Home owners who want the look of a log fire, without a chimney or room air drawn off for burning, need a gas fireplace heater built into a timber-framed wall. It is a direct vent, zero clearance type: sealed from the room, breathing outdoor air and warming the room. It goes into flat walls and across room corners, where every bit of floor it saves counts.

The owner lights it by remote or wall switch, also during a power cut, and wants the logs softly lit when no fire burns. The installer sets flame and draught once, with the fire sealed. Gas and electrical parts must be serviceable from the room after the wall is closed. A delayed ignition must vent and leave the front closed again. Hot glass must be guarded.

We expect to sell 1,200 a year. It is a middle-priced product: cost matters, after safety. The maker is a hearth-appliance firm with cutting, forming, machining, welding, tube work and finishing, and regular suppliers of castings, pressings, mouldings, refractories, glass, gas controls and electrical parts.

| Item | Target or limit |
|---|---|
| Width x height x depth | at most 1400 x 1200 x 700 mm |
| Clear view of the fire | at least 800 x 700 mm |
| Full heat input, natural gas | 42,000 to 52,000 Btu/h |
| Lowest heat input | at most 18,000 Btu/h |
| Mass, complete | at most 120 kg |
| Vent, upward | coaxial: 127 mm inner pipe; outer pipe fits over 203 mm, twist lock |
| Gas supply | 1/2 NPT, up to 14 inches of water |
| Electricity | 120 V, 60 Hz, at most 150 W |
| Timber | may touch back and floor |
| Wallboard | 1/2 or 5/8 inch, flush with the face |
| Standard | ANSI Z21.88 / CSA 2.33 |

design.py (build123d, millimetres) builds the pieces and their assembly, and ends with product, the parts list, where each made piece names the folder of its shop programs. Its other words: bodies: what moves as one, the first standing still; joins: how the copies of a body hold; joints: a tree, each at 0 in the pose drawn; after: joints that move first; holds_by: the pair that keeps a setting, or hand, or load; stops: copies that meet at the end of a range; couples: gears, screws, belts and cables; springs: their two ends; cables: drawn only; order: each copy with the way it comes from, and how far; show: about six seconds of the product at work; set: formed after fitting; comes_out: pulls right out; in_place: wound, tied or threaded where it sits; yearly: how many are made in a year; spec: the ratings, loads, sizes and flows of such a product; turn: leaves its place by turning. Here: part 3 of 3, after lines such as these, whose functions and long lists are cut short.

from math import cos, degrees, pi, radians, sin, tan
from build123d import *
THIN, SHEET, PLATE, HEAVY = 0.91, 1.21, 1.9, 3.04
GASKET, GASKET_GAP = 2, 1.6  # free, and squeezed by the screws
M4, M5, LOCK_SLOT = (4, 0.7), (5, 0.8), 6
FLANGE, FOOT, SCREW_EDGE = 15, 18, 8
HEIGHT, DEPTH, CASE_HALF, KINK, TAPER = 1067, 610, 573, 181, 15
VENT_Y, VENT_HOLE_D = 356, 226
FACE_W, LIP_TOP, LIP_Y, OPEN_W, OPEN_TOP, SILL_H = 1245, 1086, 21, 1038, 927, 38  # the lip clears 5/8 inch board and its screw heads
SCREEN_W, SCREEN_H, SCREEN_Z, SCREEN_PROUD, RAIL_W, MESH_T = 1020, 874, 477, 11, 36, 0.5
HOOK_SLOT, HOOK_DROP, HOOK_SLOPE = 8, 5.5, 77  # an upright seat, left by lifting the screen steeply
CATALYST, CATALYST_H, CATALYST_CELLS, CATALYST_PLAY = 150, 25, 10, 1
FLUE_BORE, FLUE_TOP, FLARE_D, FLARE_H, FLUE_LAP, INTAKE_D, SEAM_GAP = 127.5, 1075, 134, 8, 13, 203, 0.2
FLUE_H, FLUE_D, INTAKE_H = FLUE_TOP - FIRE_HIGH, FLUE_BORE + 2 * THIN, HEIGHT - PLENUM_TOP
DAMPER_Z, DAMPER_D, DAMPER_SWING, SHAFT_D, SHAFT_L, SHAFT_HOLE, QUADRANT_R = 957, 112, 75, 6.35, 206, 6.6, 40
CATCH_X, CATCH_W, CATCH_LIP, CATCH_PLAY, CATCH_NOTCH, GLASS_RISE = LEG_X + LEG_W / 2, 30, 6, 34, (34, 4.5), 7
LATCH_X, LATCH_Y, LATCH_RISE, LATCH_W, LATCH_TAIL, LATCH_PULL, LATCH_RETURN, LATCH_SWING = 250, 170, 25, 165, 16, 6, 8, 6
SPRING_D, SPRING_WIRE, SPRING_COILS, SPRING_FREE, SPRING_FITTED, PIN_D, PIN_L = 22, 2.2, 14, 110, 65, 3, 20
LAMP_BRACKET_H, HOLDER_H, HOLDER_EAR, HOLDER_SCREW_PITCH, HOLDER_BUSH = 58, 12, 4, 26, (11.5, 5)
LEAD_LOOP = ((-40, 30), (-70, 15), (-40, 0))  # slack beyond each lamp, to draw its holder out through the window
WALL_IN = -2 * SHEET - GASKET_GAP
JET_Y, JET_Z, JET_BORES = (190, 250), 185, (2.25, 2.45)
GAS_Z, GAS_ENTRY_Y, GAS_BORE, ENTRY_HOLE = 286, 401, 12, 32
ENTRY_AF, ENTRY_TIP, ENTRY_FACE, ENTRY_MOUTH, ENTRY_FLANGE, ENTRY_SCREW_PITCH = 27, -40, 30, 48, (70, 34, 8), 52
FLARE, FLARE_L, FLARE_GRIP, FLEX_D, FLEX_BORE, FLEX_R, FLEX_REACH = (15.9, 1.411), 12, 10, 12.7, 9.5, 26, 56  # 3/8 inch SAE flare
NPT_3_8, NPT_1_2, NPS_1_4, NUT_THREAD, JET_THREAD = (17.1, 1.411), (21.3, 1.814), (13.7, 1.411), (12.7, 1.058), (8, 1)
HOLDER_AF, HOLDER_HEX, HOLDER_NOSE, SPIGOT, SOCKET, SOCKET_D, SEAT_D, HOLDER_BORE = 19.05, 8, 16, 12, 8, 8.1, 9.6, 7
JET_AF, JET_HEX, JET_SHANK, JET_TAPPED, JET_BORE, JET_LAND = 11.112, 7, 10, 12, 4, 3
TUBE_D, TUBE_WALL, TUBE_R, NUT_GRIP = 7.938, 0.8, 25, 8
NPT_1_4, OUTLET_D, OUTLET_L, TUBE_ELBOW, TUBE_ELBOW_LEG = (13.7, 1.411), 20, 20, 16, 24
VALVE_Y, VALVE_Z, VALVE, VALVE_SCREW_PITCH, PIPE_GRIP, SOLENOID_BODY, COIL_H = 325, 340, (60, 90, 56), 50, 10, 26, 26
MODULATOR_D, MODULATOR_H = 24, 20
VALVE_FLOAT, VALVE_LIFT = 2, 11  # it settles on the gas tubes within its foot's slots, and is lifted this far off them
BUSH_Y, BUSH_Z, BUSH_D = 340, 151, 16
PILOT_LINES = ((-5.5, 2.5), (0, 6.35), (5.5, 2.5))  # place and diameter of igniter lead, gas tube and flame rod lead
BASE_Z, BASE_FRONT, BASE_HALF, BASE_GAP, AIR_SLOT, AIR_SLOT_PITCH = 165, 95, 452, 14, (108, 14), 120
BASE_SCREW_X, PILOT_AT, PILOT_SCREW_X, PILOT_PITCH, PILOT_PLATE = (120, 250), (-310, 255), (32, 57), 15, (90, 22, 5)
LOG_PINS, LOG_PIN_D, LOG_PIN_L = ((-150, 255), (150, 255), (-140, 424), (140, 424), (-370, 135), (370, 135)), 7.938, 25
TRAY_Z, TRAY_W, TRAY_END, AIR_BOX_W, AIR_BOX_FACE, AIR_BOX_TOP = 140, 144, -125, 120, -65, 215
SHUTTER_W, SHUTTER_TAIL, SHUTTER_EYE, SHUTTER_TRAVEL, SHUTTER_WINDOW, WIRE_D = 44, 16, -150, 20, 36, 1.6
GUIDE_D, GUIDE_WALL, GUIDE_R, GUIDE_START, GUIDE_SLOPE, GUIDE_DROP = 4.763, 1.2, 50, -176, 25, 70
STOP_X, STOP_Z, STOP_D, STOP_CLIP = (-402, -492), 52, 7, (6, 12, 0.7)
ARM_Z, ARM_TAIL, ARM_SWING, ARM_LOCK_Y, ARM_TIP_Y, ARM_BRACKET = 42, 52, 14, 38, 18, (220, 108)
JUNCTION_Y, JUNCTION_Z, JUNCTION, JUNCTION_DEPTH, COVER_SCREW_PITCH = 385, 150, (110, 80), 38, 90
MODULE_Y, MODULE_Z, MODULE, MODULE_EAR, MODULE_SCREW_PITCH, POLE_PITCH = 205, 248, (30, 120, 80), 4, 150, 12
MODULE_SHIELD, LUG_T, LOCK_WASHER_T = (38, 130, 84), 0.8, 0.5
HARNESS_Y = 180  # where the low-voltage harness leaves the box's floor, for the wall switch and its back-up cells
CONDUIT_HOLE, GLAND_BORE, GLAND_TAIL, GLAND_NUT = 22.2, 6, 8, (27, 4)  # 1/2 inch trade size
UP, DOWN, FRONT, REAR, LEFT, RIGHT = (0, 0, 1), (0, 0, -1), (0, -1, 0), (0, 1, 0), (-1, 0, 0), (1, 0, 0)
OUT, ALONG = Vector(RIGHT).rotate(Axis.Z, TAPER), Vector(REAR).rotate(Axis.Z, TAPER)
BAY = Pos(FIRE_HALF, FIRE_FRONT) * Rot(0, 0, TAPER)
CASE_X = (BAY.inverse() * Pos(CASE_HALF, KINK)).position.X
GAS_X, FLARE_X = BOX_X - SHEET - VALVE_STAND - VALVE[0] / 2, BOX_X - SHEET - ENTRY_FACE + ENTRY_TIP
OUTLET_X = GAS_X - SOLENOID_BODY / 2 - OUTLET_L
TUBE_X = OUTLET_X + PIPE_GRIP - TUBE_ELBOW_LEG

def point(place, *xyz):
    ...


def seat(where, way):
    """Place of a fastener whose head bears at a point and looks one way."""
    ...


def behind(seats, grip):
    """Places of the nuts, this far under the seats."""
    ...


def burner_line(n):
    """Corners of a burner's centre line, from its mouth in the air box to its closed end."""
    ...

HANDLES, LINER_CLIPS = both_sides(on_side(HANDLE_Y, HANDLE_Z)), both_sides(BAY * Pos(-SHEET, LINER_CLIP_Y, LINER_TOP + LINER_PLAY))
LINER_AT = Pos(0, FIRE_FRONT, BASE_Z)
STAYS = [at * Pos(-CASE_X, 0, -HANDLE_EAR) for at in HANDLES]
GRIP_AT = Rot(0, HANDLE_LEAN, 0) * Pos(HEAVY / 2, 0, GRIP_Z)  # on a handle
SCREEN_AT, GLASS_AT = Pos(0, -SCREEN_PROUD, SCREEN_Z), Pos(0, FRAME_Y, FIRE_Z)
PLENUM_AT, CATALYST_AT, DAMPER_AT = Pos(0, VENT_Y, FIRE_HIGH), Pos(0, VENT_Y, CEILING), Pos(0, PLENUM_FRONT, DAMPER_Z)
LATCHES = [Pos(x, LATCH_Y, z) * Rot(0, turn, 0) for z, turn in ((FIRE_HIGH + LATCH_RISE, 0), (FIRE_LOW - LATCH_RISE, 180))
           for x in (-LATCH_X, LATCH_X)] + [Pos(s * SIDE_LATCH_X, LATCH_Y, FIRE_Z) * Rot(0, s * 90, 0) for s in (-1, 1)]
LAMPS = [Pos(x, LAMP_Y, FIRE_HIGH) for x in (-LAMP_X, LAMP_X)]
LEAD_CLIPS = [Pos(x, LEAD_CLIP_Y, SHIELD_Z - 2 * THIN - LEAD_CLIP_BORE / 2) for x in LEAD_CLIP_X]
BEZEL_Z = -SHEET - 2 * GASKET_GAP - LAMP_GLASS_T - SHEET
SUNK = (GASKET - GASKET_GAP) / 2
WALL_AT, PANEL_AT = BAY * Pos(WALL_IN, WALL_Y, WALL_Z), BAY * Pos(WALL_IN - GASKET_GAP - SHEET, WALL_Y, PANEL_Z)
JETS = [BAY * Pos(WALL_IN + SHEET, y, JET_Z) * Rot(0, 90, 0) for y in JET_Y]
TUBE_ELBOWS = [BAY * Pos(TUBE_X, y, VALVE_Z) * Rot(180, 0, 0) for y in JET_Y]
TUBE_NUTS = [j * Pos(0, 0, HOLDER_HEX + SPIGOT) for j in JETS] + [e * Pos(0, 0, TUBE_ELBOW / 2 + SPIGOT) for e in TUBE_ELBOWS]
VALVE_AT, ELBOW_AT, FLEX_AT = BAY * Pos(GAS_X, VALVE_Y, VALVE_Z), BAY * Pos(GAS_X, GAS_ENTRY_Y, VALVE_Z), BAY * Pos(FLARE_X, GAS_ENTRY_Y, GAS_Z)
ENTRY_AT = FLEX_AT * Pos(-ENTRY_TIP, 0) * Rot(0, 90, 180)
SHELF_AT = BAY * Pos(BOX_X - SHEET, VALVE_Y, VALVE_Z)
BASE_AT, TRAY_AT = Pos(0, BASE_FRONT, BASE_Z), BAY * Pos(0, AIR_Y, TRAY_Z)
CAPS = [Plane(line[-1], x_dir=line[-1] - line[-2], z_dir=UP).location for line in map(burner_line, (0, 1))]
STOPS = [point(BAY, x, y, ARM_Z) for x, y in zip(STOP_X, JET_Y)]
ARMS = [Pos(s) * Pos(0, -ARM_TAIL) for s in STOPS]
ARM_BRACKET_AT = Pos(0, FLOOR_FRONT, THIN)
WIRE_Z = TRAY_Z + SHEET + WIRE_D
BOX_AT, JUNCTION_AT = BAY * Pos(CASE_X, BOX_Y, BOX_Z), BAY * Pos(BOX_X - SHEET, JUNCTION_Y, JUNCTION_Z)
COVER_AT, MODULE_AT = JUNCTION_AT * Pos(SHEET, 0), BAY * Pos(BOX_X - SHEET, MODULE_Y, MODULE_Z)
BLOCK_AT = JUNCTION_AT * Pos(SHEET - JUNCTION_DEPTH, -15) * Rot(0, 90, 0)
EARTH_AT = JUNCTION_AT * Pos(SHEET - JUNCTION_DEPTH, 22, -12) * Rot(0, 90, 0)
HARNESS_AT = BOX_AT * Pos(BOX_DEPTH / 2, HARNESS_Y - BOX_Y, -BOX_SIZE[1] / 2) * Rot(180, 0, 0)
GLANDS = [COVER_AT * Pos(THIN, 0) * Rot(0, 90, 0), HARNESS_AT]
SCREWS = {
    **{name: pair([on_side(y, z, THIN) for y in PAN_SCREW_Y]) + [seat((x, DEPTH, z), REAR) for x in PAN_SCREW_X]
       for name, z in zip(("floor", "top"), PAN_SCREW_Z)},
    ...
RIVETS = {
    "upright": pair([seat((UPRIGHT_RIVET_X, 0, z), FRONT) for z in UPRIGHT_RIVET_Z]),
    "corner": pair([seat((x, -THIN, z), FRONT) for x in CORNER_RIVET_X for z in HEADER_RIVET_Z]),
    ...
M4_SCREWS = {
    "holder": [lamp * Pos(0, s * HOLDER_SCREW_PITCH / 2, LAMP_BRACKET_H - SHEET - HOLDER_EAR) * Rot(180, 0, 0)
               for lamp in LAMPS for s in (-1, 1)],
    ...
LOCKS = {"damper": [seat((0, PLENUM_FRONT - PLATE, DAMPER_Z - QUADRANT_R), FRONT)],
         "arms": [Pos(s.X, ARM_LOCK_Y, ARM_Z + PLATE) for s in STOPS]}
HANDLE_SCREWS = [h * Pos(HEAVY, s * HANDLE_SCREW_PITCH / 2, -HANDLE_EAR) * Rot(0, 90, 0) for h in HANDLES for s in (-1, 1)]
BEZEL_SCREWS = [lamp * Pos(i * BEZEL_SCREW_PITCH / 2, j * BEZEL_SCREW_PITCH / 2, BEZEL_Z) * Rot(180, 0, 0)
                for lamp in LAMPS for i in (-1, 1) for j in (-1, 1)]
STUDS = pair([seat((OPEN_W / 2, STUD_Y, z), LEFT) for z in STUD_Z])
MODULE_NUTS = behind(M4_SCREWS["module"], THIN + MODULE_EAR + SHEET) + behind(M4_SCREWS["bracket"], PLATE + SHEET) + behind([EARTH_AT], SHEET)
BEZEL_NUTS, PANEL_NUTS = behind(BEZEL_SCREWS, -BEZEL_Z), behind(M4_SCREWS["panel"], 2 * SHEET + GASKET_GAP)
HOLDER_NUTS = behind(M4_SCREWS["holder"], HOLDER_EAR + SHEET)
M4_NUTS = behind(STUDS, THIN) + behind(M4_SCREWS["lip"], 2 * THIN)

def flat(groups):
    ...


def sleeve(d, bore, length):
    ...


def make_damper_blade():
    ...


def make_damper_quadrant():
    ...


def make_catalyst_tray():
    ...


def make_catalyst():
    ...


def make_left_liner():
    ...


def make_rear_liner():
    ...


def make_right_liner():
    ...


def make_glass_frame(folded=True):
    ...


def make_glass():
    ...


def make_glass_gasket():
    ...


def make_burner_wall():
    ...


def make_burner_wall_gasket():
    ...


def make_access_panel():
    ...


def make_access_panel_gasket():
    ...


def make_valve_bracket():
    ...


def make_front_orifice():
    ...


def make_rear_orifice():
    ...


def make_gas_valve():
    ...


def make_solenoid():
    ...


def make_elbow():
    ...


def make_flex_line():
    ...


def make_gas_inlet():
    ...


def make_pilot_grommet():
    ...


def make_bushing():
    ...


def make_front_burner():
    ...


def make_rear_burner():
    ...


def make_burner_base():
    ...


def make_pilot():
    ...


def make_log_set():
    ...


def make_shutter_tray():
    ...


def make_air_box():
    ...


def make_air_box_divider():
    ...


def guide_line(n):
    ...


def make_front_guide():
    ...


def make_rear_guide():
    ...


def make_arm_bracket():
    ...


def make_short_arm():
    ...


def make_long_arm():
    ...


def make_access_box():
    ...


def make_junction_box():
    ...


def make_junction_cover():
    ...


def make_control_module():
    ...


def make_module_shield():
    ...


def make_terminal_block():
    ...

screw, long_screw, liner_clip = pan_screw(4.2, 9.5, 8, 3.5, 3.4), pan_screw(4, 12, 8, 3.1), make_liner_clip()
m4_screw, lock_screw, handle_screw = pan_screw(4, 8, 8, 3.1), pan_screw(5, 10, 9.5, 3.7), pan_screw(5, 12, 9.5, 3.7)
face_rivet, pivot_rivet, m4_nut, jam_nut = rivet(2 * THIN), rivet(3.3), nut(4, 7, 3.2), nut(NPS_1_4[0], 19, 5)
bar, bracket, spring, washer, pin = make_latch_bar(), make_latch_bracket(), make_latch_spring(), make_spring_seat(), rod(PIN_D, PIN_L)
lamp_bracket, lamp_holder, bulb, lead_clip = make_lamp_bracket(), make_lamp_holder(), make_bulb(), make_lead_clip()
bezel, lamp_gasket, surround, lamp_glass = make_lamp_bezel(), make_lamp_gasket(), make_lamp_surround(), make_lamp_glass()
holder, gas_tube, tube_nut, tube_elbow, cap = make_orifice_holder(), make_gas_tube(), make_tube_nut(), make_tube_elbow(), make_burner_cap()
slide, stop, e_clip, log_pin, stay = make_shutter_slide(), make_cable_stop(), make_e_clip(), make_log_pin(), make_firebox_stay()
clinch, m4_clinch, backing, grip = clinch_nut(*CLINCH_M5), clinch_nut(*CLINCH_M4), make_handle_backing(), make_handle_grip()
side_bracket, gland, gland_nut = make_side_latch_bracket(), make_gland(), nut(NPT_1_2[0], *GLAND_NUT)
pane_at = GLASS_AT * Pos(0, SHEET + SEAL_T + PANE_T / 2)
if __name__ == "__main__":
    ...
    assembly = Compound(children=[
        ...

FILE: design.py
        Pos(SHAFT_D / 2, VENT_Y, DAMPER_Z) * Rot(0, 90, 0) * make_damper_blade(),  # Damper blade-1
        DAMPER_AT * make_damper_quadrant(),  # Damper quadrant-1
        CATALYST_AT * make_catalyst_tray(),  # Catalyst tray-1
        CATALYST_AT * Pos(0, 0, -CATALYST_H - CATALYST_PLAY) * make_catalyst(),  # Catalyst-1
        LINER_AT * make_left_liner(),  # Left liner-1
        LINER_AT * make_rear_liner(),  # Rear liner-1
        LINER_AT * make_right_liner(),  # Right liner-1
        *[at * liner_clip for at in LINER_CLIPS],  # Liner clip
        GLASS_AT * make_glass_frame(),  # Glass frame-1
        pane_at * make_glass_gasket(),  # Glass gasket-1
        pane_at * make_glass(),  # Glass-1

        *[at * bracket for at in LATCHES[:4]],  # Latch bracket
        *[at * side_bracket for at in LATCHES[4:]],  # Side latch bracket
        *[at * bar for at in LATCHES],  # Latch bar
        *[at * Rot(-90, 0, 0) * spring for at in LATCHES],  # Latch spring
        *[at * Pos(0, SPRING_FITTED) * Rot(-90, 0, 0) * washer for at in LATCHES],  # Spring seat
        *[at * Pos(0, SPRING_FITTED + PLATE + PIN_D / 2, -PIN_L / 2) * pin for at in LATCHES],  # Latch pin
        *[at * lamp_bracket for at in LAMPS],  # Lamp bracket
        *[at * Pos(0, 0, LAMP_BRACKET_H - SHEET) * lamp_holder for at in LAMPS],  # Lamp holder
        *[at * Pos(0, 0, LAMP_BRACKET_H - SHEET - HOLDER_H) * bulb for at in LAMPS],  # Bulb
        *[at * Pos(0, 0, z - SUNK) * lamp_gasket for at in LAMPS for z in (-SHEET - GASKET_GAP, BEZEL_Z + SHEET)],  # Lamp gasket
        *[at * Pos(0, 0, BEZEL_Z + SHEET + GASKET_GAP) * lamp_glass for at in LAMPS],  # Lamp glass
        *[at * Pos(0, 0, BEZEL_Z + SHEET + GASKET_GAP) * surround for at in LAMPS],  # Lamp surround
        *[at * Pos(0, 0, BEZEL_Z) * bezel for at in LAMPS],  # Lamp bezel
        *[at * lead_clip for at in LEAD_CLIPS],  # Lead clip
        WALL_AT * make_burner_wall(),  # Burner wall-1
        WALL_AT * Pos(SHEET - SUNK, 0) * make_burner_wall_gasket(),  # Burner wall gasket-1
        PANEL_AT * make_access_panel(),  # Access panel-1
        PANEL_AT * Pos(SHEET - SUNK, 0) * make_access_panel_gasket(),  # Access panel gasket-1
        SHELF_AT * make_valve_bracket(),  # Valve bracket-1
        VALVE_AT * make_gas_valve(),  # Gas valve-1
        VALVE_AT * make_solenoid(),  # Solenoid-1
        *[at * tube_elbow for at in TUBE_ELBOWS],  # Tube elbow
        ELBOW_AT * make_elbow(),  # Elbow-1
        FLEX_AT * make_flex_line(),  # Flex line-1
        ENTRY_AT * make_gas_inlet(),  # Gas inlet-1
        *[at * holder for at in JETS],  # Orifice holder
        *[at * Pos(0, 0, -SHEET - 5) * jam_nut for at in JETS],  # Jam nut
        JETS[0] * Pos(0, 0, -HOLDER_NOSE) * make_front_orifice(),  # Front orifice-1
        JETS[1] * Pos(0, 0, -HOLDER_NOSE) * make_rear_orifice(),  # Rear orifice-1
        *[BAY * Pos(TUBE_X, y, JET_Z) * gas_tube for y in JET_Y],  # Gas tube
        *[at * tube_nut for at in TUBE_NUTS],  # Tube nut
        BAY * Pos(WALL_IN + SHEET, BUSH_Y, BUSH_Z) * Rot(0, 90, 0) * make_pilot_grommet(),  # Pilot grommet-1
        seat(point(JUNCTION_AT, -JUNCTION_DEPTH / 2, SHEET - JUNCTION[0] / 2, 0), ALONG) * make_bushing(),  # Bushing-1
        BASE_AT * make_burner_base(),  # Burner base-1
        *[Pos(x, y, BASE_Z) * log_pin for x, y in LOG_PINS],  # Log pin
        Pos(burner_line(0)[0]) * make_front_burner(),  # Front burner-1
        Pos(burner_line(1)[0]) * make_rear_burner(),  # Rear burner-1
        *[at * cap for at in CAPS],  # Burner cap
        Pos(*PILOT_AT, BASE_Z) * make_pilot(),  # Pilot-1
        Pos(0, 0, BASE_Z) * make_log_set(),  # Log set-1
        TRAY_AT * make_shutter_tray(),  # Shutter tray-1
        TRAY_AT * make_air_box(),  # Air box-1
        TRAY_AT * make_air_box_divider(),  # Air box divider-1
        *[BAY * Pos(0, y, TRAY_Z) * slide for y in JET_Y],  # Shutter slide
        BAY * Pos(GUIDE_START, JET_Y[0], WIRE_Z) * make_front_guide(),  # Front guide-1
        BAY * Pos(GUIDE_START, JET_Y[1], WIRE_Z) * make_rear_guide(),  # Rear guide-1
        ARM_BRACKET_AT * make_arm_bracket(),  # Arm bracket-1
        ARMS[0] * make_short_arm(),  # Short arm-1
        ARMS[1] * make_long_arm(),  # Long arm-1
        *[Pos(at) * Rot(0, 0, TAPER) * stop for at in STOPS],  # Cable stop
        *[Pos(at) * Pos(0, 0, PLATE + 0.1) * e_clip for at in STOPS],  # E-clip
        BOX_AT * make_access_box(),  # Access box-1
        JUNCTION_AT * Rot(0, 0, 180) * make_junction_box(),  # Junction box-1
        COVER_AT * make_junction_cover(),  # Junction cover-1
        MODULE_AT * make_control_module(),  # Control module-1
        MODULE_AT * Pos(-MODULE_EAR, 0) * make_module_shield(),  # Module shield-1
        BLOCK_AT * make_terminal_block(),  # Terminal block-1
        EARTH_AT * sleeve(8, 4.3, LUG_T),  # Earth lug-1
        EARTH_AT * Pos(0, 0, LUG_T) * sleeve(8, 4.3, LOCK_WASHER_T),  # Lock washer-1
        *[at * gland for at in GLANDS],  # Cable gland
        *[at * gland_nut for at in behind(GLANDS[:1], THIN) + behind(GLANDS[1:], SHEET)],  # Gland nut
        *[at * screw for at in flat(SCREWS)],  # Screw
        *[at * long_screw for at in BEZEL_SCREWS],  # Bezel screw
        *[at * handle_screw for at in HANDLE_SCREWS],  # Handle screw
        *[at * m4_screw for at in flat(M4_SCREWS)],  # M4 screw
        *[at * m4_nut for at in M4_NUTS],  # M4 nut
        *[at * lock_screw for at in flat(LOCKS)],  # Lock screw
        *[at * clinch for at in behind(flat(LOCKS), PLATE + SHEET)],  # Clinch nut
        *[at * m4_clinch for at in MODULE_NUTS],  # Module nut
        *[at * m4_clinch for at in BEZEL_NUTS + PANEL_NUTS + HOLDER_NUTS],  # Firebox nut
        *[at * face_rivet for at in flat(RIVETS)],  # Rivet
        *[at * Pos(0, 0, 3.3 - SHEET) * pivot_rivet for at in ARMS],  # Pivot rivet
    ])


# ---------------------------------------------------------------- the product
def copies(name, count):
    return [f"{name}-{n}" for n in range(1, count + 1)]


def made(material, finish, *names):
    return {name: {"folder": name.lower().replace(" ", "_"), "material": material, "finish": finish} for name in names}


def bought(name, material, finish, grams, *threads):
    return {"bought": name, "material": material, "finish": finish, "grams": grams, "threads": list(threads)}


def thread(size, male, start, end):
    return {"male": male, "d": size[0], "pitch": size[1], "from": list(start), "to": list(end)}


def put(names, way=UP, travel=1200):
    return {"put": [names] if isinstance(names, str) else names, "from": list(way), "travel": travel}


def through_opening(names, *path):
    return {"put": [names] if isinstance(names, str) else names, "path": [list(move) for move in path] + [[0, -700, 0]]}


def drive(name, groups, *keys):
    """One step for each fastener of these groups, along its own axis."""
    return [put(f"{name}-{n}", Plane(at).z_dir, 25) for n, (key, at) in
            enumerate([(key, at) for key in groups for at in groups[key]], 1) if key in keys]


def group(name, *steps):
    return {"group": name, "steps": list(steps)}


def run(d, finish, *points):
    """A lead or soft tube through these points."""
    ways = [(b - a).normalized() for a, b in zip(points[:1] + points[:-1], points[1:] + points[-1:])]
    return {"d": d, "finish": finish, "through": [["frame", list(p), list(w)] for p, w in zip(points, ways)]}


def wiring():
    """Live, neutral and earth to the terminals; from the module, two leads to each coil and lamp, and one to each pilot rod."""
    pin = lambda n: point(MODULE_AT, -MODULE[0] / 2, 7 * n - 50, MODULE[2] / 2)
    above = lambda n: point(MODULE_AT, -MODULE[0] / 2, 7 * n - 50, MODULE[2] / 2 + 10)
    supply = lambda y, z: [point(COVER_AT, x, y, z) for x in (60, 10, -10)]  # three cores for the installer's cable
    leads = []
    for s, colour, coil in ((-1, "black", "orange silicone"), (1, "white", "purple silicone")):
        pole, core = s * POLE_PITCH / 2, s * 1.5
        leads += [
            run(2.5, f"{colour} plastic", *supply(0, -core), point(BLOCK_AT, pole, 10, 10)),
            run(2.5, f"{colour} silicone", point(BLOCK_AT, pole, -10, 10),
                *[point(JUNCTION_AT, -JUNCTION_DEPTH / 2, -JUNCTION[0] / 2 - y, -core) for y in (0, 30)],
                *[point(MODULE_AT, -MODULE[0] / 2, 45 + pole, -MODULE[2] / 2 - z) for z in (30, 0)]),
            run(1.5, coil, pin(9.5 + s / 2), above(9.5 + s / 2),
                point(VALVE_AT, SOLENOID_BODY / 2, JET_Y[1] - VALVE_Y - 6, core - COIL_H)),
            run(1.5, coil, pin(5.5 + s / 2), above(8 + s / 2), point(VALVE_AT, 40, -60, core - 38),
                point(VALVE_AT, MODULATOR_D / 2, 0, core - (VALVE[2] + MODULATOR_H) / 2))]
        for n, y in enumerate((-VALVE[1] / 4, VALVE[1] / 4)):
            tab = -VALVE[0] / 2 - COIL_H / 2
            leads.append(run(1.5, coil, pin(11.5 + 2 * n + s / 2), point(VALVE_AT, 10, -52 + core, -42 - 3 * n),
                             point(VALVE_AT, tab, y + pole / 2 - 10, -36 - 3 * n), point(VALVE_AT, tab, y + pole / 2, -15.5)))
        for n, lamp in enumerate(LAMPS):  # lamp leads are of 450 C wire, clipped under the heat shield, clear of roof and latches
            clipped = [point(clip, x, 1 - 2 * n, s) for clip in LEAD_CLIPS[:len(LEAD_CLIPS) - n] for x in (20, 0, -20)]
            leads.append(run(2, f"{colour} glass-fibre braid", pin(0.5 + 2 * n + s / 2),
                             point(BAY, CASE_X - 15, 150 + 6 * n + core, VALVE_Z + 10),
                             point(BAY, CASE_X - 30, 120 - 6 * n + core, DAMPER_Z - 60),
                             point(LEAD_CLIPS[0], 40, 1 - 2 * n, s - 15), *clipped,
                             *[point(lamp, x, y + core, LAMP_BRACKET_H + 16 + core) for x, y in LEAD_LOOP],
                             point(lamp, 0, 2 * core, LAMP_BRACKET_H - SHEET + HOLDER_BUSH[1])))
    leads.append(run(2.5, "green plastic", *supply(2, 0), point(EARTH_AT, -4, 0, LUG_T / 2)))
    # spark and flame current return from the pilot's hood by its gas tube, the valve's earth tab and this lead
    leads.append(run(2, "green silicone", pin(15), above(15), point(VALVE_AT, 20, -35, -VALVE[2] / 2)))
    under = lambda y: point(MODULE_AT, -MODULE[0] / 2, y, -MODULE[2] / 2)
    # 12 ft harness of the wall switch and its back-up cells, kept apart from the mains; drawn cut short
    leads.append(run(GLAND_BORE, "grey plastic", under(HARNESS_Y - MODULE_Y), *[point(HARNESS_AT, 0, 0, z) for z in (-40, -10, 45)]))
    starts = (under(15), point(VALVE_AT, -20, BUSH_Y - VALVE_Y - 15, -VALVE[2] / 2), under(25))
    for s, (y, d), finish, start in zip((-1, 0, 1), PILOT_LINES, ("orange silicone", "aluminium", "white silicone"), starts):
        rod_x = PILOT_AT[0] + PILOT_PITCH * s
        leads.append(run(d, finish, start, point(BAY, GAS_X - 25, BUSH_Y - 25 + y, JET_Z + 5),
                         *[point(BAY, x, BUSH_Y + y, BUSH_Z) for x in (30, 8, -12, -35)], Vector(200, 400 + y, BUSH_Z - 15),
                         Vector(rod_x, PILOT_AT[1] + 30, BUSH_Z - 25), Vector(rod_x, PILOT_AT[1], BASE_Z - 16)))
    return leads


def shutter_wire(n, side):
    """Stiff stranded cable that pushes and pulls; its crimped Z end lies in the slide's eye."""
    start, bend, end = (point(BAY * Pos(GUIDE_START, JET_Y[n], WIRE_Z), *p) for p in guide_line(n))
    rise, reach = (bend - end).normalized(), GUIDE_R * tan(radians(GUIDE_SLOPE / 2))
    eye = point(BAY, SHUTTER_EYE, JET_Y[n], TRAY_Z + SHEET)
    through = [(f"{side} arm", Vector(STOPS[n].X, STOPS[n].Y, STOP_Z), OUT), ("frame", end, rise), ("frame", bend - rise * reach, rise),
               ("frame", bend + OUT * reach, OUT), ("frame", start, OUT), (f"{side} shutter", eye - OUT * 2 + (0, 0, WIRE_D), OUT),
               (f"{side} shutter", eye - (0, 0, SHEET), DOWN)]
    return {"d": WIRE_D, "finish": "steel", "through": [[body, list(p), list(way)] for body, p, way in through]}


BLACK, ZINC = "#3c3c3e paint", "zinc steel"

SIDES, ARM_NAMES = ("front", "rear"), ("Short arm-1", "Long arm-1")
SCREEN = ["Left stile-1", "Right stile-1", *copies("Screen rail", 2), "Screen mesh-1"]

SCREEN_WAY = Vector(0, -cos(radians(HOOK_SLOPE)), sin(radians(HOOK_SLOPE)))
GLASS_WAY = Vector(FRONT).rotate(Axis.X, -GLASS_RISE)
FIREBOX_NUTS = copies("Firebox nut", len(BEZEL_NUTS + PANEL_NUTS + HOLDER_NUTS))
ROOF_NUTS, WALL_NUTS = FIREBOX_NUTS[:len(BEZEL_NUTS)], FIREBOX_NUTS[len(BEZEL_NUTS):-len(HOLDER_NUTS)]
LAMP_NUTS = FIREBOX_NUTS[-len(HOLDER_NUTS):]
LATCH_NUMBERS = range(1, len(LATCHES) + 1)
UNLATCHED = {f"latch {n}.{move}": end for n in LATCH_NUMBERS for move, end in (("slide", LATCH_PULL), ("turn", LATCH_SWING))}
VALVE_END, ELBOW_END = VALVE[1] / 2, VALVE_Y + VALVE[1] / 2 - GAS_ENTRY_Y

product = {
    "name": "Direct vent gas fireplace",
    "yearly": 1200,
    "pieces": {
        **made("galvanised steel DX51D", ZINC, "Casing floor", "Left side", "Right side", "Casing back", "Casing top", "Heat shield",
               "Tool clip", "Latch tool", "Firebox leg", "Arm bracket", "Short arm", "Long arm", "Access box", "Junction box",
               "Junction cover", "Valve bracket", "Module shield"),
        **made("steel DC01", BLACK, "Left upright", "Right upright", "Header", "Sill", "Screen rail", "Left stile", "Right stile",
               "Firebox wrap", "Firebox floor", "Firebox roof", "Firebox rim", "Firebox stay", "Air plenum", "Air duct",
               "Latch bracket", "Lamp bracket", "Lamp bezel", "Lamp surround", "Burner wall", "Access panel", "Burner base"),
        "Glass frame": {"folder": "glass_frame", "material": "steel DC01", "finish": BLACK, "set": True},
        **made("stainless steel 430", "stainless steel", "Flue collar", "Intake collar", "Damper shaft", "Damper blade",
               "Damper quadrant", "Catalyst tray", "Latch bar", "Spring seat", "Shutter tray", "Air box", "Air box divider",
               "Shutter slide", "Liner clip"),
        **made("stainless steel 304", "stainless steel", "Front burner", "Rear burner", "Burner cap", "Front guide", "Rear guide",
               "Latch spring"),
        **made("brass C360", "brass", "Orifice holder", "Front orifice", "Rear orifice"),
        **made("mild steel S235", BLACK, "Log pin", "Handle backing"),
        **made("structural steel S355", ZINC, "Handle"),
        **made("mild steel S235", ZINC, "Handle grip"),
        **made("free-cutting steel 11SMnPb30", ZINC, "Screen stud"),
        **made("aluminium 3003-H14", "aluminium", "Gas tube"),
        **made("felt", "white felt", "Side insulation", "Centre insulation"),
        **made("steel DC01", BLACK, "Side latch bracket"),
        "Screen mesh": bought("woven steel wire mesh, 0.25 wire", "steel", "#55565a paint", 700),
        "Glass": bought("glass-ceramic 5 mm", "glass", "clear", 10100),
        "Glass gasket": bought("glass-fibre tadpole gasket, channel tape with hollow 9.5 bulb", "glass-fibre felt", "black felt", 160),
        "Burner wall gasket": bought("glass-fibre gasket tape 25 x 2, trimmed", "glass-fibre felt", "white felt", 30),
        "Access panel gasket": bought("glass-fibre gasket tape 20 x 2, trimmed", "glass-fibre felt", "white felt", 18),
        "Lamp gasket": bought("glass-fibre gasket tape 25 x 2, trimmed", "glass-fibre felt", "white felt", 6),
        "Catalyst": bought("ceramic honeycomb catalyst 150 x 150 x 25", "ceramic", "#b9a88a paint", 300),
        "Log set": bought("ceramic fibre log set, 14 pieces", "ceramic", "#6b5a48 paint", 4500),
        **{f"{side} liner": bought(f"ceramic fibre liner panel 25 mm, {side.lower()}", "ceramic", "#4a4440 paint", grams)
           for side, grams in (("Left", 1950), ("Rear", 3550), ("Right", 1600))},
        "Lamp glass": bought("ceramic glass 64 x 64 x 3", "glass", "clear", 30),
        "Lamp holder": bought("ceramic lamp holder GY6.35", "ceramic", "white ceramic", 15),
        "Bulb": bought("halogen bulb 120 V 35 W GY6.35", "glass", "clear", 3),
        "Lead clip": bought("P-clip 6 mm, lined with glass fibre", "stainless steel", "stainless steel", 3),
        "Pilot": bought("pilot burner with spark electrode and flame rod", "stainless steel", "stainless steel", 130,
                        *[thread(M4, False, (x, 0, -SHEET), (x, 0, -SHEET - PILOT_PLATE[2])) for x in PILOT_SCREW_X]),
        "Gas valve": bought("combination gas valve with modulating regulator, 1.7 to 3.5 inches of water, 3/8 NPT, 1/2 psi, 5 V DC coils",
                            "aluminium", "aluminium", 700,
                            *[thread(NPT_3_8, False, (0, s * VALVE_END, 0), (0, s * (VALVE_END - PIPE_GRIP - 3), 0)) for s in (-1, 1)],
                            *[thread(M4, False, *[point(VALVE_AT.inverse() * at, 0, 0, -PLATE - z) for z in (0, 10)])
                              for at in M4_SCREWS["valve"]]),
        "Solenoid": bought("split-flow gas solenoid valve, 3/8 NPT, 5 V DC", "brass", "brass", 300,
                           thread(NPT_3_8, True, (0, -VALVE_END - 4, 0), (0, PIPE_GRIP - VALVE_END, 0)),
                           *[thread(NPT_1_4, False, *[(OUTLET_X - GAS_X + x, y - VALVE_Y, 0) for x in (0, PIPE_GRIP + 3)]) for y in JET_Y]),
        "Tube elbow": bought("male elbow 1/4 NPT x 5/16 inch compression", "brass", "brass", 45,
                             thread(NPT_1_4, True, (TUBE_ELBOW / 2, 0, 0), (TUBE_ELBOW_LEG, 0, 0)),
                             thread(NUT_THREAD, True, *[(0, 0, TUBE_ELBOW / 2 + z) for z in (0, SPIGOT)])),
        "Elbow": bought("male elbow 3/8 NPT x 3/8 flare", "brass", "brass", 90,
                        thread(NPT_3_8, True, (0, ELBOW_END + 4, 0), (0, ELBOW_END - PIPE_GRIP, 0)),
                        thread(FLARE, True, *[(FLARE_X - GAS_X + x, 0, 0) for x in (0, FLARE_L)])),
        "Flex line": bought("corrugated gas connector 3/8 inch, with flare nuts", "stainless steel", "stainless steel", 90,
                            *[thread(FLARE, False, (0, 0, z), (FLARE_GRIP, 0, z)) for z in (0, VALVE_Z - GAS_Z)]),
        # the gas cock for the room is packed loose
        "Gas inlet": bought("flanged gas fitting 1/2 NPT x 3/8 flare", "brass", "brass", 450,
                            thread(FLARE, True, (0, 0, ENTRY_TIP), (0, 0, ENTRY_TIP + FLARE_L)),
                            thread(NPT_1_2, False, (0, 0, ENTRY_MOUTH), (0, 0, ENTRY_MOUTH - PIPE_GRIP - 4)),
                            *[thread(M4, False, (x, 0, ENTRY_FACE), (x, 0, ENTRY_FACE - ENTRY_FLANGE[2]))
                              for x in (-ENTRY_SCREW_PITCH / 2, ENTRY_SCREW_PITCH / 2)]),
        "Jam nut": bought("jam nut 1/4-18 NPS", "brass", "brass", 8, thread(NPS_1_4, False, (0, 0, 0), (0, 0, 5))),
        "Tube nut": bought("compression nut with sleeve, 5/16 inch tube", "brass", "brass", 12,
                           thread(NUT_THREAD, False, (0, 0, 0), (0, 0, -NUT_GRIP))),
        "Pilot grommet": bought("closed silicone grommet for a 16 mm hole, pierced", "silicone", "red silicone", 1),
        "Bushing": bought("silicone grommet for a 16 mm hole", "silicone", "red silicone", 0.7),
        "Cable stop": bought("screw-type cable stop for 1.6 mm cable", "steel", ZINC, 5),
        # its wall unit with the back-up cells, and its remote, are packed loose
        "Control module": bought("ignition control module with receiver, fuse and flame safeguard; power supply 120 V 1 A to 5 V DC",
                                 "PC V0", "black plastic", 300),
        "Terminal block": bought("ceramic terminal block, 2 poles, 250 V 10 A", "ceramic", "white ceramic", 20),
        "Earth lug": bought("earth ring terminal M4", "copper", "tin", 0.3),
        "Lock washer": bought("toothed lock washer DIN 6797 A 4.3", "steel", ZINC, 0.14),
        "Latch pin": bought("spring pin ISO 8752 3 x 20", "steel", "blackened steel", 1),
        "E-clip": {"bought": "DIN6799 6"}, "Clinch nut": {"bought": "CLINCH M5"}, "Module nut": {"bought": "CLINCH M4"},
        "Firebox nut": {"bought": "CLINCH M4", "finish": "stainless steel"},
        "Cable gland": bought("cable gland 1/2 NPT with strain relief, for cable of 6 to 13 mm", "zinc", ZINC, 45,
                              thread(NPT_1_2, True, (0, 0, 0), (0, 0, -GLAND_TAIL))),
        "Gland nut": bought("conduit lock nut 1/2 inch", "steel", ZINC, 8, thread(NPT_1_2, False, (0, 0, 0), (0, 0, GLAND_NUT[1]))),
        "Screw": {"bought": "TAPPING 4.2x9.5"}, "Bezel screw": {"bought": "ISO7045 M4x12"}, "Handle screw": {"bought": "ISO7045 M5x12"},
        "M4 screw": {"bought": "ISO7045 M4x8"}, "M4 nut": {"bought": "ISO4032 M4"}, "Lock screw": {"bought": "ISO7045 M5x10"},
        "Rivet": {"bought": "RIVET 4x1.82"}, "Pivot rivet": {"bought": "RIVET 4x3.3"},
    },
    "bodies": {
        "frame": [], "screen": SCREEN, "glass": ["Glass frame-1", "Glass gasket-1", "Glass-1"],
        **{f"latch {n}": [f"Latch bar-{n}", f"Spring seat-{n}", f"Latch pin-{n}"] for n in LATCH_NUMBERS},
        "damper": ["Damper shaft-1", "Damper blade-1", "Damper quadrant-1"],
        **{f"{side} arm": [arm] for side, arm in zip(SIDES, ARM_NAMES)},
        **{f"{side} swivel": [f"Cable stop-{n}", f"E-clip-{n}"] for n, side in enumerate(SIDES, 1)},
        **{f"{side} shutter": [f"Shutter slide-{n}"] for n, side in enumerate(SIDES, 1)},
    },
    "joins": [
        # laps are spot welded; edges, tubes, pins and the firebox's seams are arc welded
        # the corners of firebox, plenum and duct are welded shut, but drawn with their bend reliefs open
        *[[a, b, "weld"] for a, others in {
            "Firebox wrap-1": ["Firebox floor-1", "Firebox roof-1", "Firebox rim-1", "Air duct-1", *copies("Firebox stay", 2),
                               *copies("Side latch bracket", 2)],
            "Firebox floor-1": ["Firebox rim-1", "Latch bracket-3", "Latch bracket-4", "Front guide-1", "Rear guide-1"],
            "Firebox roof-1": ["Firebox rim-1", "Latch bracket-1", "Latch bracket-2", *copies("Lamp bracket", 2), "Flue collar-1",
                               "Air plenum-1"],
            "Air plenum-1": ["Air duct-1", "Intake collar-1"],
            "Damper shaft-1": ["Damper blade-1", "Damper quadrant-1"],
            "Casing floor-1": [*copies("Firebox leg", 2), "Arm bracket-1"], "Left side-1": ["Tool clip-1"],
            "Sill-1": ["Left upright-1", "Right upright-1"], "Left stile-1": SCREEN[2:], "Right stile-1": SCREEN[2:],
            "Screen mesh-1": copies("Screen rail", 2),
            "Air box-1": ["Shutter tray-1", "Air box divider-1"], "Access box-1": ["Junction box-1"],
            "Front burner-1": ["Burner cap-1"], "Rear burner-1": ["Burner cap-2"],
            "Firebox stay-1": ["Handle backing-1"], "Firebox stay-2": ["Handle backing-2"],
            "Handle-1": ["Handle grip-1"], "Handle-2": ["Handle grip-2"],
            "Burner base-1": copies("Log pin", len(LOG_PINS))}.items() for b in others],
        *[[f"Latch pin-{n}", f"Latch bar-{n}", "press"] for n in LATCH_NUMBERS],
        *[[f"Clinch nut-{n}", sheet, "press"] for n, sheet in enumerate(("Air plenum-1", "Arm bracket-1", "Arm bracket-1"), 1)],
        *[[name, sheet, "press"] for sheet, names in (("Access box-1", copies("Module nut", 4)), ("Junction box-1", ["Module nut-5"]),
                                                      ("Firebox roof-1", ROOF_NUTS), ("Burner wall-1", WALL_NUTS),
                                                      ("Lamp bracket-1", LAMP_NUTS[:2]), ("Lamp bracket-2", LAMP_NUTS[2:])) for name in names],
        *[[f"E-clip-{n}", f"Cable stop-{n}", "snap"] for n in (1, 2)],
        *[[f"Bulb-{n}", f"Lamp holder-{n}", "press"] for n in (1, 2)],  # held by the holder's contact springs
        *[[f"Tube nut-{n + 1}", f"Gas tube-{n % 2 + 1}", "crimp"] for n in range(4)],  # only the sleeve grips; the nut turns
        # the grommets are held by their lips
        ["Pilot grommet-1", "Burner wall-1", "press"], ["Bushing-1", "Junction box-1", "press"],
        *[[f"{side} liner-1", "Burner base-1", "rests"] for side in ("Left", "Rear", "Right")],
        ["Log set-1", "Burner base-1", "rests"], ["Latch tool-1", "Tool clip-1", "rests"], ["Centre insulation-1", "Air plenum-1", "rests"],
        ["Catalyst-1", "Catalyst tray-1", "rests"], *[[pad, "Heat shield-1", "rests"] for pad in copies("Side insulation", 2)],
    ],
    "joints": [
        {"name": "screen", "type": "slide", "on": "frame", "moves": "screen", "at": list(STUDS[0].position), "axis": list(SCREEN_WAY),
         "range": [0, 1100], "comes_out": True},
        # off its hooks a bar runs back to its shoulder; in a delayed ignition bars and glass go forward up to 27
        *[{"name": f"latch {n}", "type": "turn-slide", "on": "frame", "moves": f"latch {n}", "at": list(point(at, 0, LATCH_PULL)),
           "axis": list(FRONT), "about": list(-Plane(at).x_dir), "range": {"slide": [0, LATCH_PULL], "turn": [0, LATCH_SWING]},
           "after": {f"latch {n}.slide": LATCH_PULL}, "holds_by": [f"Latch bar-{n}", "Glass frame-1"]} for n, at in enumerate(LATCHES, 1)],
        # the glass is lifted off its catches and drawn forward in one move
        {"name": "glass", "type": "slide", "on": "frame", "moves": "glass", "at": list(GLASS_AT.position), "axis": list(GLASS_WAY),
         "range": [0, 300], "comes_out": True, "after": {"screen": 1100, **UNLATCHED}},
        {"name": "damper", "type": "hinge", "on": "frame", "moves": "damper", "at": list(DAMPER_AT.position), "axis": list(REAR),
         "range": [0, DAMPER_SWING], "holds_by": ["Lock screw-1", "Damper quadrant-1"]},
        *[{"name": f"{side} arm", "type": "hinge", "on": "frame", "moves": f"{side} arm", "at": list(ARMS[n].position), "axis": list(UP),
           "range": [-ARM_SWING, ARM_SWING], "holds_by": [f"Lock screw-{n + 2}", ARM_NAMES[n]]} for n, side in enumerate(SIDES)],
        # a stop is free in its arm, but its cable lets it turn no further than the arm swings
        *[{"name": f"{side} swivel", "type": "hinge", "on": f"{side} arm", "moves": f"{side} swivel", "at": list(at), "axis": list(UP)}
          for side, at in zip(SIDES, STOPS)],
        *[{"name": f"{side} shutter", "type": "slide", "on": "frame", "moves": f"{side} shutter",
           "at": list(point(BAY, AIR_BOX_FACE, y, TRAY_Z)), "axis": list(-OUT), "range": [-SHUTTER_TRAVEL / 2, SHUTTER_TRAVEL / 2]}
          for side, y in zip(SIDES, JET_Y)],
    ],
    "stops": [
        *[{"joint": "damper", "at": end, "between": ["Damper quadrant-1", "Lock screw-1"]} for end in (0, DAMPER_SWING)],
        *[{"joint": f"{side} arm", "at": s * ARM_SWING, "between": [ARM_NAMES[n], f"Lock screw-{n + 2}"]} for n, side in enumerate(SIDES)
          for s in (-1, 1)],
    ],
    "couples": [{"follows": f"{side} shutter", "drive": f"{side} arm", "ratio": SHUTTER_TRAVEL / 2 / ARM_SWING, "cable": True}
                for side in SIDES],
    "springs": [{"copy": f"Latch spring-{n}", "from": ["frame", list(at.position)], "to": [f"latch {n}", list(point(at, 0, SPRING_FITTED))]}
                for n, at in enumerate(LATCHES, 1)],
    "cables": [*[shutter_wire(n, side) for n, side in enumerate(SIDES)], *wiring()],
    "order": [
        put("Casing floor-1"), put(copies("Firebox leg", 2)),
        group("arm bracket", put("Arm bracket-1"), put(["Clinch nut-2", "Clinch nut-3"], DOWN)), put("@arm bracket"),
        *[step for n, arm in enumerate(ARM_NAMES, 1) for step in (
            group(arm, put(arm), put(f"Cable stop-{n}", DOWN), put(f"E-clip-{n}", LEFT, 15)), put(f"@{arm}"))],
        put(copies("Pivot rivet", 2)), *drive("Lock screw", LOCKS, "arms"),
        group("firebox",
              group("floor", put("Firebox floor-1"), put(["Latch bracket-3", "Latch bracket-4"], DOWN),
                    put(["Front guide-1", "Rear guide-1"], OUT + Vector(UP) * tan(radians(GUIDE_SLOPE)))),
              group("plenum", put("Air plenum-1"), put("Intake collar-1"), put("Clinch nut-1", REAR, 30)),
              *[group(f"lamp bracket {n}", put(f"Lamp bracket-{n}"), put(LAMP_NUTS[2 * n - 2:2 * n])) for n in (1, 2)],
              group("roof", put("Firebox roof-1"), put(ROOF_NUTS), put(["Flue collar-1", "Latch bracket-1", "Latch bracket-2"]),
                    put("@lamp bracket 1"), put("@lamp bracket 2"), put("@plenum")),
              group("damper", put("Damper quadrant-1"), put("Damper shaft-1", REAR)),
              put("Firebox wrap-1"), put("@floor", DOWN), put("@roof"), put("Firebox rim-1", FRONT), put("Air duct-1", REAR),
              put("Side latch bracket-1", LEFT), put("Side latch bracket-2", RIGHT),
              *[step for n, at in enumerate(STAYS, 1) for step in (
                  group(f"stay {n}", put(f"Firebox stay-{n}"), put(f"Handle backing-{n}")), put(f"@stay {n}", Plane(at).x_dir))],
              put("@damper", FRONT), put("Damper blade-1"), *drive("Lock screw", LOCKS, "damper")),
        put("@firebox"), *drive("Screw", SCREWS, "leg"),
        through_opening(copies("Lamp holder", 2), (0, 0, -150)), *drive("M4 screw", M4_SCREWS, "holder"),
        *[through_opening(names, (0, 0, -150)) for names in (copies("Bulb", 2), ["Lamp gasket-1", "Lamp gasket-3"], copies("Lamp glass", 2),
                                                             copies("Lamp surround", 2), ["Lamp gasket-2", "Lamp gasket-4"],
                                                             copies("Lamp bezel", 2))],
        put(copies("Bezel screw", len(BEZEL_SCREWS)), DOWN, 25),
        group("catalyst", put("Catalyst tray-1"), put("Catalyst-1")), through_opening("@catalyst", (0, 0, -150)),
        *drive("Screw", SCREWS, "catalyst"),
        group("gas train",
              put("Burner wall-1"), put(WALL_NUTS, OUT), put(copies("Orifice holder", 2), OUT), put(copies("Jam nut", 2), -OUT),
              put(["Front orifice-1", "Rear orifice-1", "Pilot grommet-1"], -OUT),
              *[step for n in (1, 2) for step in (group(f"tube {n}", put(f"Gas tube-{n}"), put(f"Tube nut-{n}", -OUT, 20),
                                                        put(f"Tube nut-{n + 2}", UP, 20)),
                                                  put(f"@tube {n}", OUT))],
              put("Burner wall gasket-1", OUT)),
        through_opening("@gas train", OUT * -120, (0, 0, 80), OUT * -100), *drive("Screw", SCREWS, "wall"),
        group("air box", put("Air box-1"), put("Air box divider-1", OUT), put("Shutter tray-1", DOWN),
              put(copies("Shutter slide", 2), OUT)),
        through_opening("@air box", OUT * -8, (0, 0, 10), OUT * -40, (0, 0, 60), OUT * -100),
        *[through_opening(step["put"], (0, 0, 140)) for step in drive("Screw", SCREWS, "tray")],
        group("base", put("Burner base-1"), put(copies("Log pin", len(LOG_PINS))), put("Pilot-1", DOWN),
              *drive("M4 screw", M4_SCREWS, "pilot")),
        through_opening("@base", (0, 0, 140)), *drive("Screw", SCREWS, "base foot", "base back"),
        *[step for n, name in enumerate(("Front burner-1", "Rear burner-1"), 1) for step in (
            group(name, put(name), put(f"Burner cap-{n}", Plane(CAPS[n - 1]).x_dir)), through_opening(f"@{name}", OUT * -24, (0, 0, 100)))],
        *[through_opening(step["put"], (0, 0, 100)) for step in drive("Screw", SCREWS, "burner")],
        # panel, liner, logs and glass really go in last, after the gas test and with the latches already fitted
        through_opening("Access panel gasket-1", OUT * -100), through_opening("Access panel-1", OUT * -100),
        *drive("M4 screw", M4_SCREWS, "panel"),
        through_opening("Rear liner-1", (0, -12, 0), (0, 0, 54)),
        *[through_opening(f"{side} liner-1", (12 * s, 0, 0), (0, 0, 54), (90 * s, 0, 0)) for side, s in (("Right", -1), ("Left", 1))],
        *[through_opening(f"Liner clip-{n}", Plane(at).x_dir * -60) for n, at in enumerate(LINER_CLIPS, 1)], *drive("Screw", SCREWS, "liner"),
        through_opening("Log set-1", (0, 0, 60)),
        group("glass", put("Glass-1"), {"put": ["Glass gasket-1"], "in_place": "wound"},
              {"put": ["Glass frame-1"], "path": [[0, -25, 0], [0, 0, 10], [0, -200, 0]]}), put("@glass", GLASS_WAY),
        *[step for n, at in enumerate(LATCHES, 1) for step in (  # each bar slides into its bracket and drops over its hook
            {**put(f"Latch bar-{n}", -Plane(at * Rot(-LATCH_SWING, 0, 0)).y_dir),
             "turn": {"at": list(point(at, 0, 3, 75)), "axis": list(-Plane(at).x_dir), "angle": LATCH_SWING}},
            put(f"Latch spring-{n}", REAR), put(f"Spring seat-{n}", REAR), put(f"Latch pin-{n}", Plane(at).z_dir, PIN_L))],
        group("left side", put("Left side-1"), put("Tool clip-1", LEFT)),
        *[{"put": [name], "path": [[0, 0, 2 * FLANGE], [x, 0, 0]]} for name, x in (("@left side", -200), ("Right side-1", 200))],
        put("Casing back-1"),
        *drive("Screw", SCREWS, "floor", "back"),
        group("face", put("Sill-1"), put("Left upright-1", LEFT), put("Right upright-1", RIGHT),
              *[step for n, at in enumerate(STUDS, 1) for step in (put(f"Screen stud-{n}", Plane(at).z_dir, 25),
                                                                   put(f"M4 nut-{n}", -Plane(at).z_dir, 12))]),
        put("@face", FRONT), *drive("Rivet", RIVETS, "upright"),

        group("shield", put("Heat shield-1"), put(copies("Lead clip", len(LEAD_CLIPS)), DOWN), *drive("Rivet", RIVETS, "clip")),

        {"put": ["@shield"], "path": [[0, -5, 0], [0, 0, 300]]}, put("Header-1", FRONT),
        *drive("Rivet", RIVETS, "corner", "header", "shield"),
        *[put(pad, UP, 200) for pad in (*copies("Side insulation", 2), "Centre insulation-1")],
        put("Casing top-1"), *drive("Screw", SCREWS, "top"), *drive("M4 screw", M4_SCREWS, "lip"), put(["M4 nut-5", "M4 nut-6"], REAR, 12),
        *[step for n, at in enumerate(HANDLES, 1) for step in (  # each grip goes into the window and up on to its edge
            group(f"handle {n}", put(f"Handle-{n}"),
                  {"put": [f"Handle grip-{n}"], "path": [list(Plane(at * GRIP_AT).z_dir * -20), list(Plane(at).x_dir * 200)]}),
            put(f"@handle {n}", Plane(at).x_dir))],
        *[put(f"Handle screw-{n}", Plane(at).z_dir, 25) for n, at in enumerate(HANDLE_SCREWS, 1)], put("Latch tool-1"),
        group("controls",
              put("Access box-1"), put(copies("Module nut", 4), OUT), put("Cable gland-2", DOWN), put("Gland nut-2", UP, 30),
              group("junction", put("Junction box-1"), put("Module nut-5", -OUT)), put("@junction", -OUT), put("Bushing-1", -ALONG, 15),
              put("Control module-1", -OUT), put("Module shield-1", -OUT),
              put(["Terminal block-1", "Earth lug-1"], OUT), put("Lock washer-1", OUT),
              *drive("Screw", SCREWS, "block"), *drive("M4 screw", M4_SCREWS, "module", "earth"),
              put("Gas inlet-1", -OUT), *drive("M4 screw", M4_SCREWS, "inlet"),
              group("valve", put("Gas valve-1"), put("Solenoid-1", -ALONG), put(copies("Tube elbow", 2), -OUT), put("Elbow-1", ALONG),
                    put("Valve bracket-1", OUT), *drive("M4 screw", M4_SCREWS, "valve")),
              put("@valve", -OUT), *drive("M4 screw", M4_SCREWS, "bracket"), put("Flex line-1", -OUT),
              group("cover", put("Junction cover-1"), put("Cable gland-1", OUT), put("Gland nut-1", -OUT)),
              put("@cover", OUT), *drive("Screw", SCREWS, "cover")),
        # the box is offered high and lowered on to the gas tubes, whose upper nuts are then run on
        {"put": ["@controls"], "path": [[0, 0, VALVE_LIFT], list(OUT * 300)]}, *drive("Screw", SCREWS, "box"),
        group("screen", put(SCREEN[:2]), put(SCREEN[2:4], FRONT), put("Screen mesh-1", REAR)), put("@screen", SCREEN_WAY),
    ],
    "spec": {
        "size": [FACE_W, DEPTH + SCREEN_PROUD, LIP_TOP], "grams": 108500, "volts": 120, "watts": 120,
        "mates": [["Gas inlet-1", "1/2 NPT"]],
        "hot": {"Front burner-1": 350, "Rear burner-1": 350, "Burner cap-1": 350, "Burner cap-2": 350, "Pilot-1": 600,
                "Burner base-1": 250, "Burner wall-1": 200, "Access panel-1": 200, "Firebox wrap-1": 200, "Firebox roof-1": 300,
                "Flue collar-1": 300, "Catalyst-1": 400, "Glass-1": 230},
        "loads": [{"on": handle, "newtons": 480, "way": list(UP)} for handle in copies("Handle", 2)],
        "work": [{"drive": f"{side} arm", "by": "finger", "out": f"{side} shutter", "travel": SHUTTER_TRAVEL, "newtons": 2}
                 for side in SIDES],
        "flows": [
            *[{"of": "natural gas", "bar": 0.035, "in": list(point(ENTRY_AT, 0, 0, ENTRY_MOUTH - 6)),
               "out": list(point(at, 0, 0, 1 - HOLDER_NOSE - JET_HEX)), "bore": 2} for at in JETS],
            {"of": "air", "in": [(FLUE_D + INTAKE_D) / 4, VENT_Y, HEIGHT - 10], "out": [FLUE_D / 4, VENT_Y, FLUE_TOP - 10], "bore": 10}],
    },
    "show": [
        {"move": {"screen": 1100}, "seconds": 1.5}, {"light": True, "seconds": 1},
        {"move": {"front arm": ARM_SWING, "rear arm": -ARM_SWING, "damper": DAMPER_SWING}, "seconds": 1.5},
        {"move": {"front arm": 0, "rear arm": 0, "damper": 0}, "seconds": 1}, {"move": {"screen": 0}, "seconds": 1.5},
    ],
}
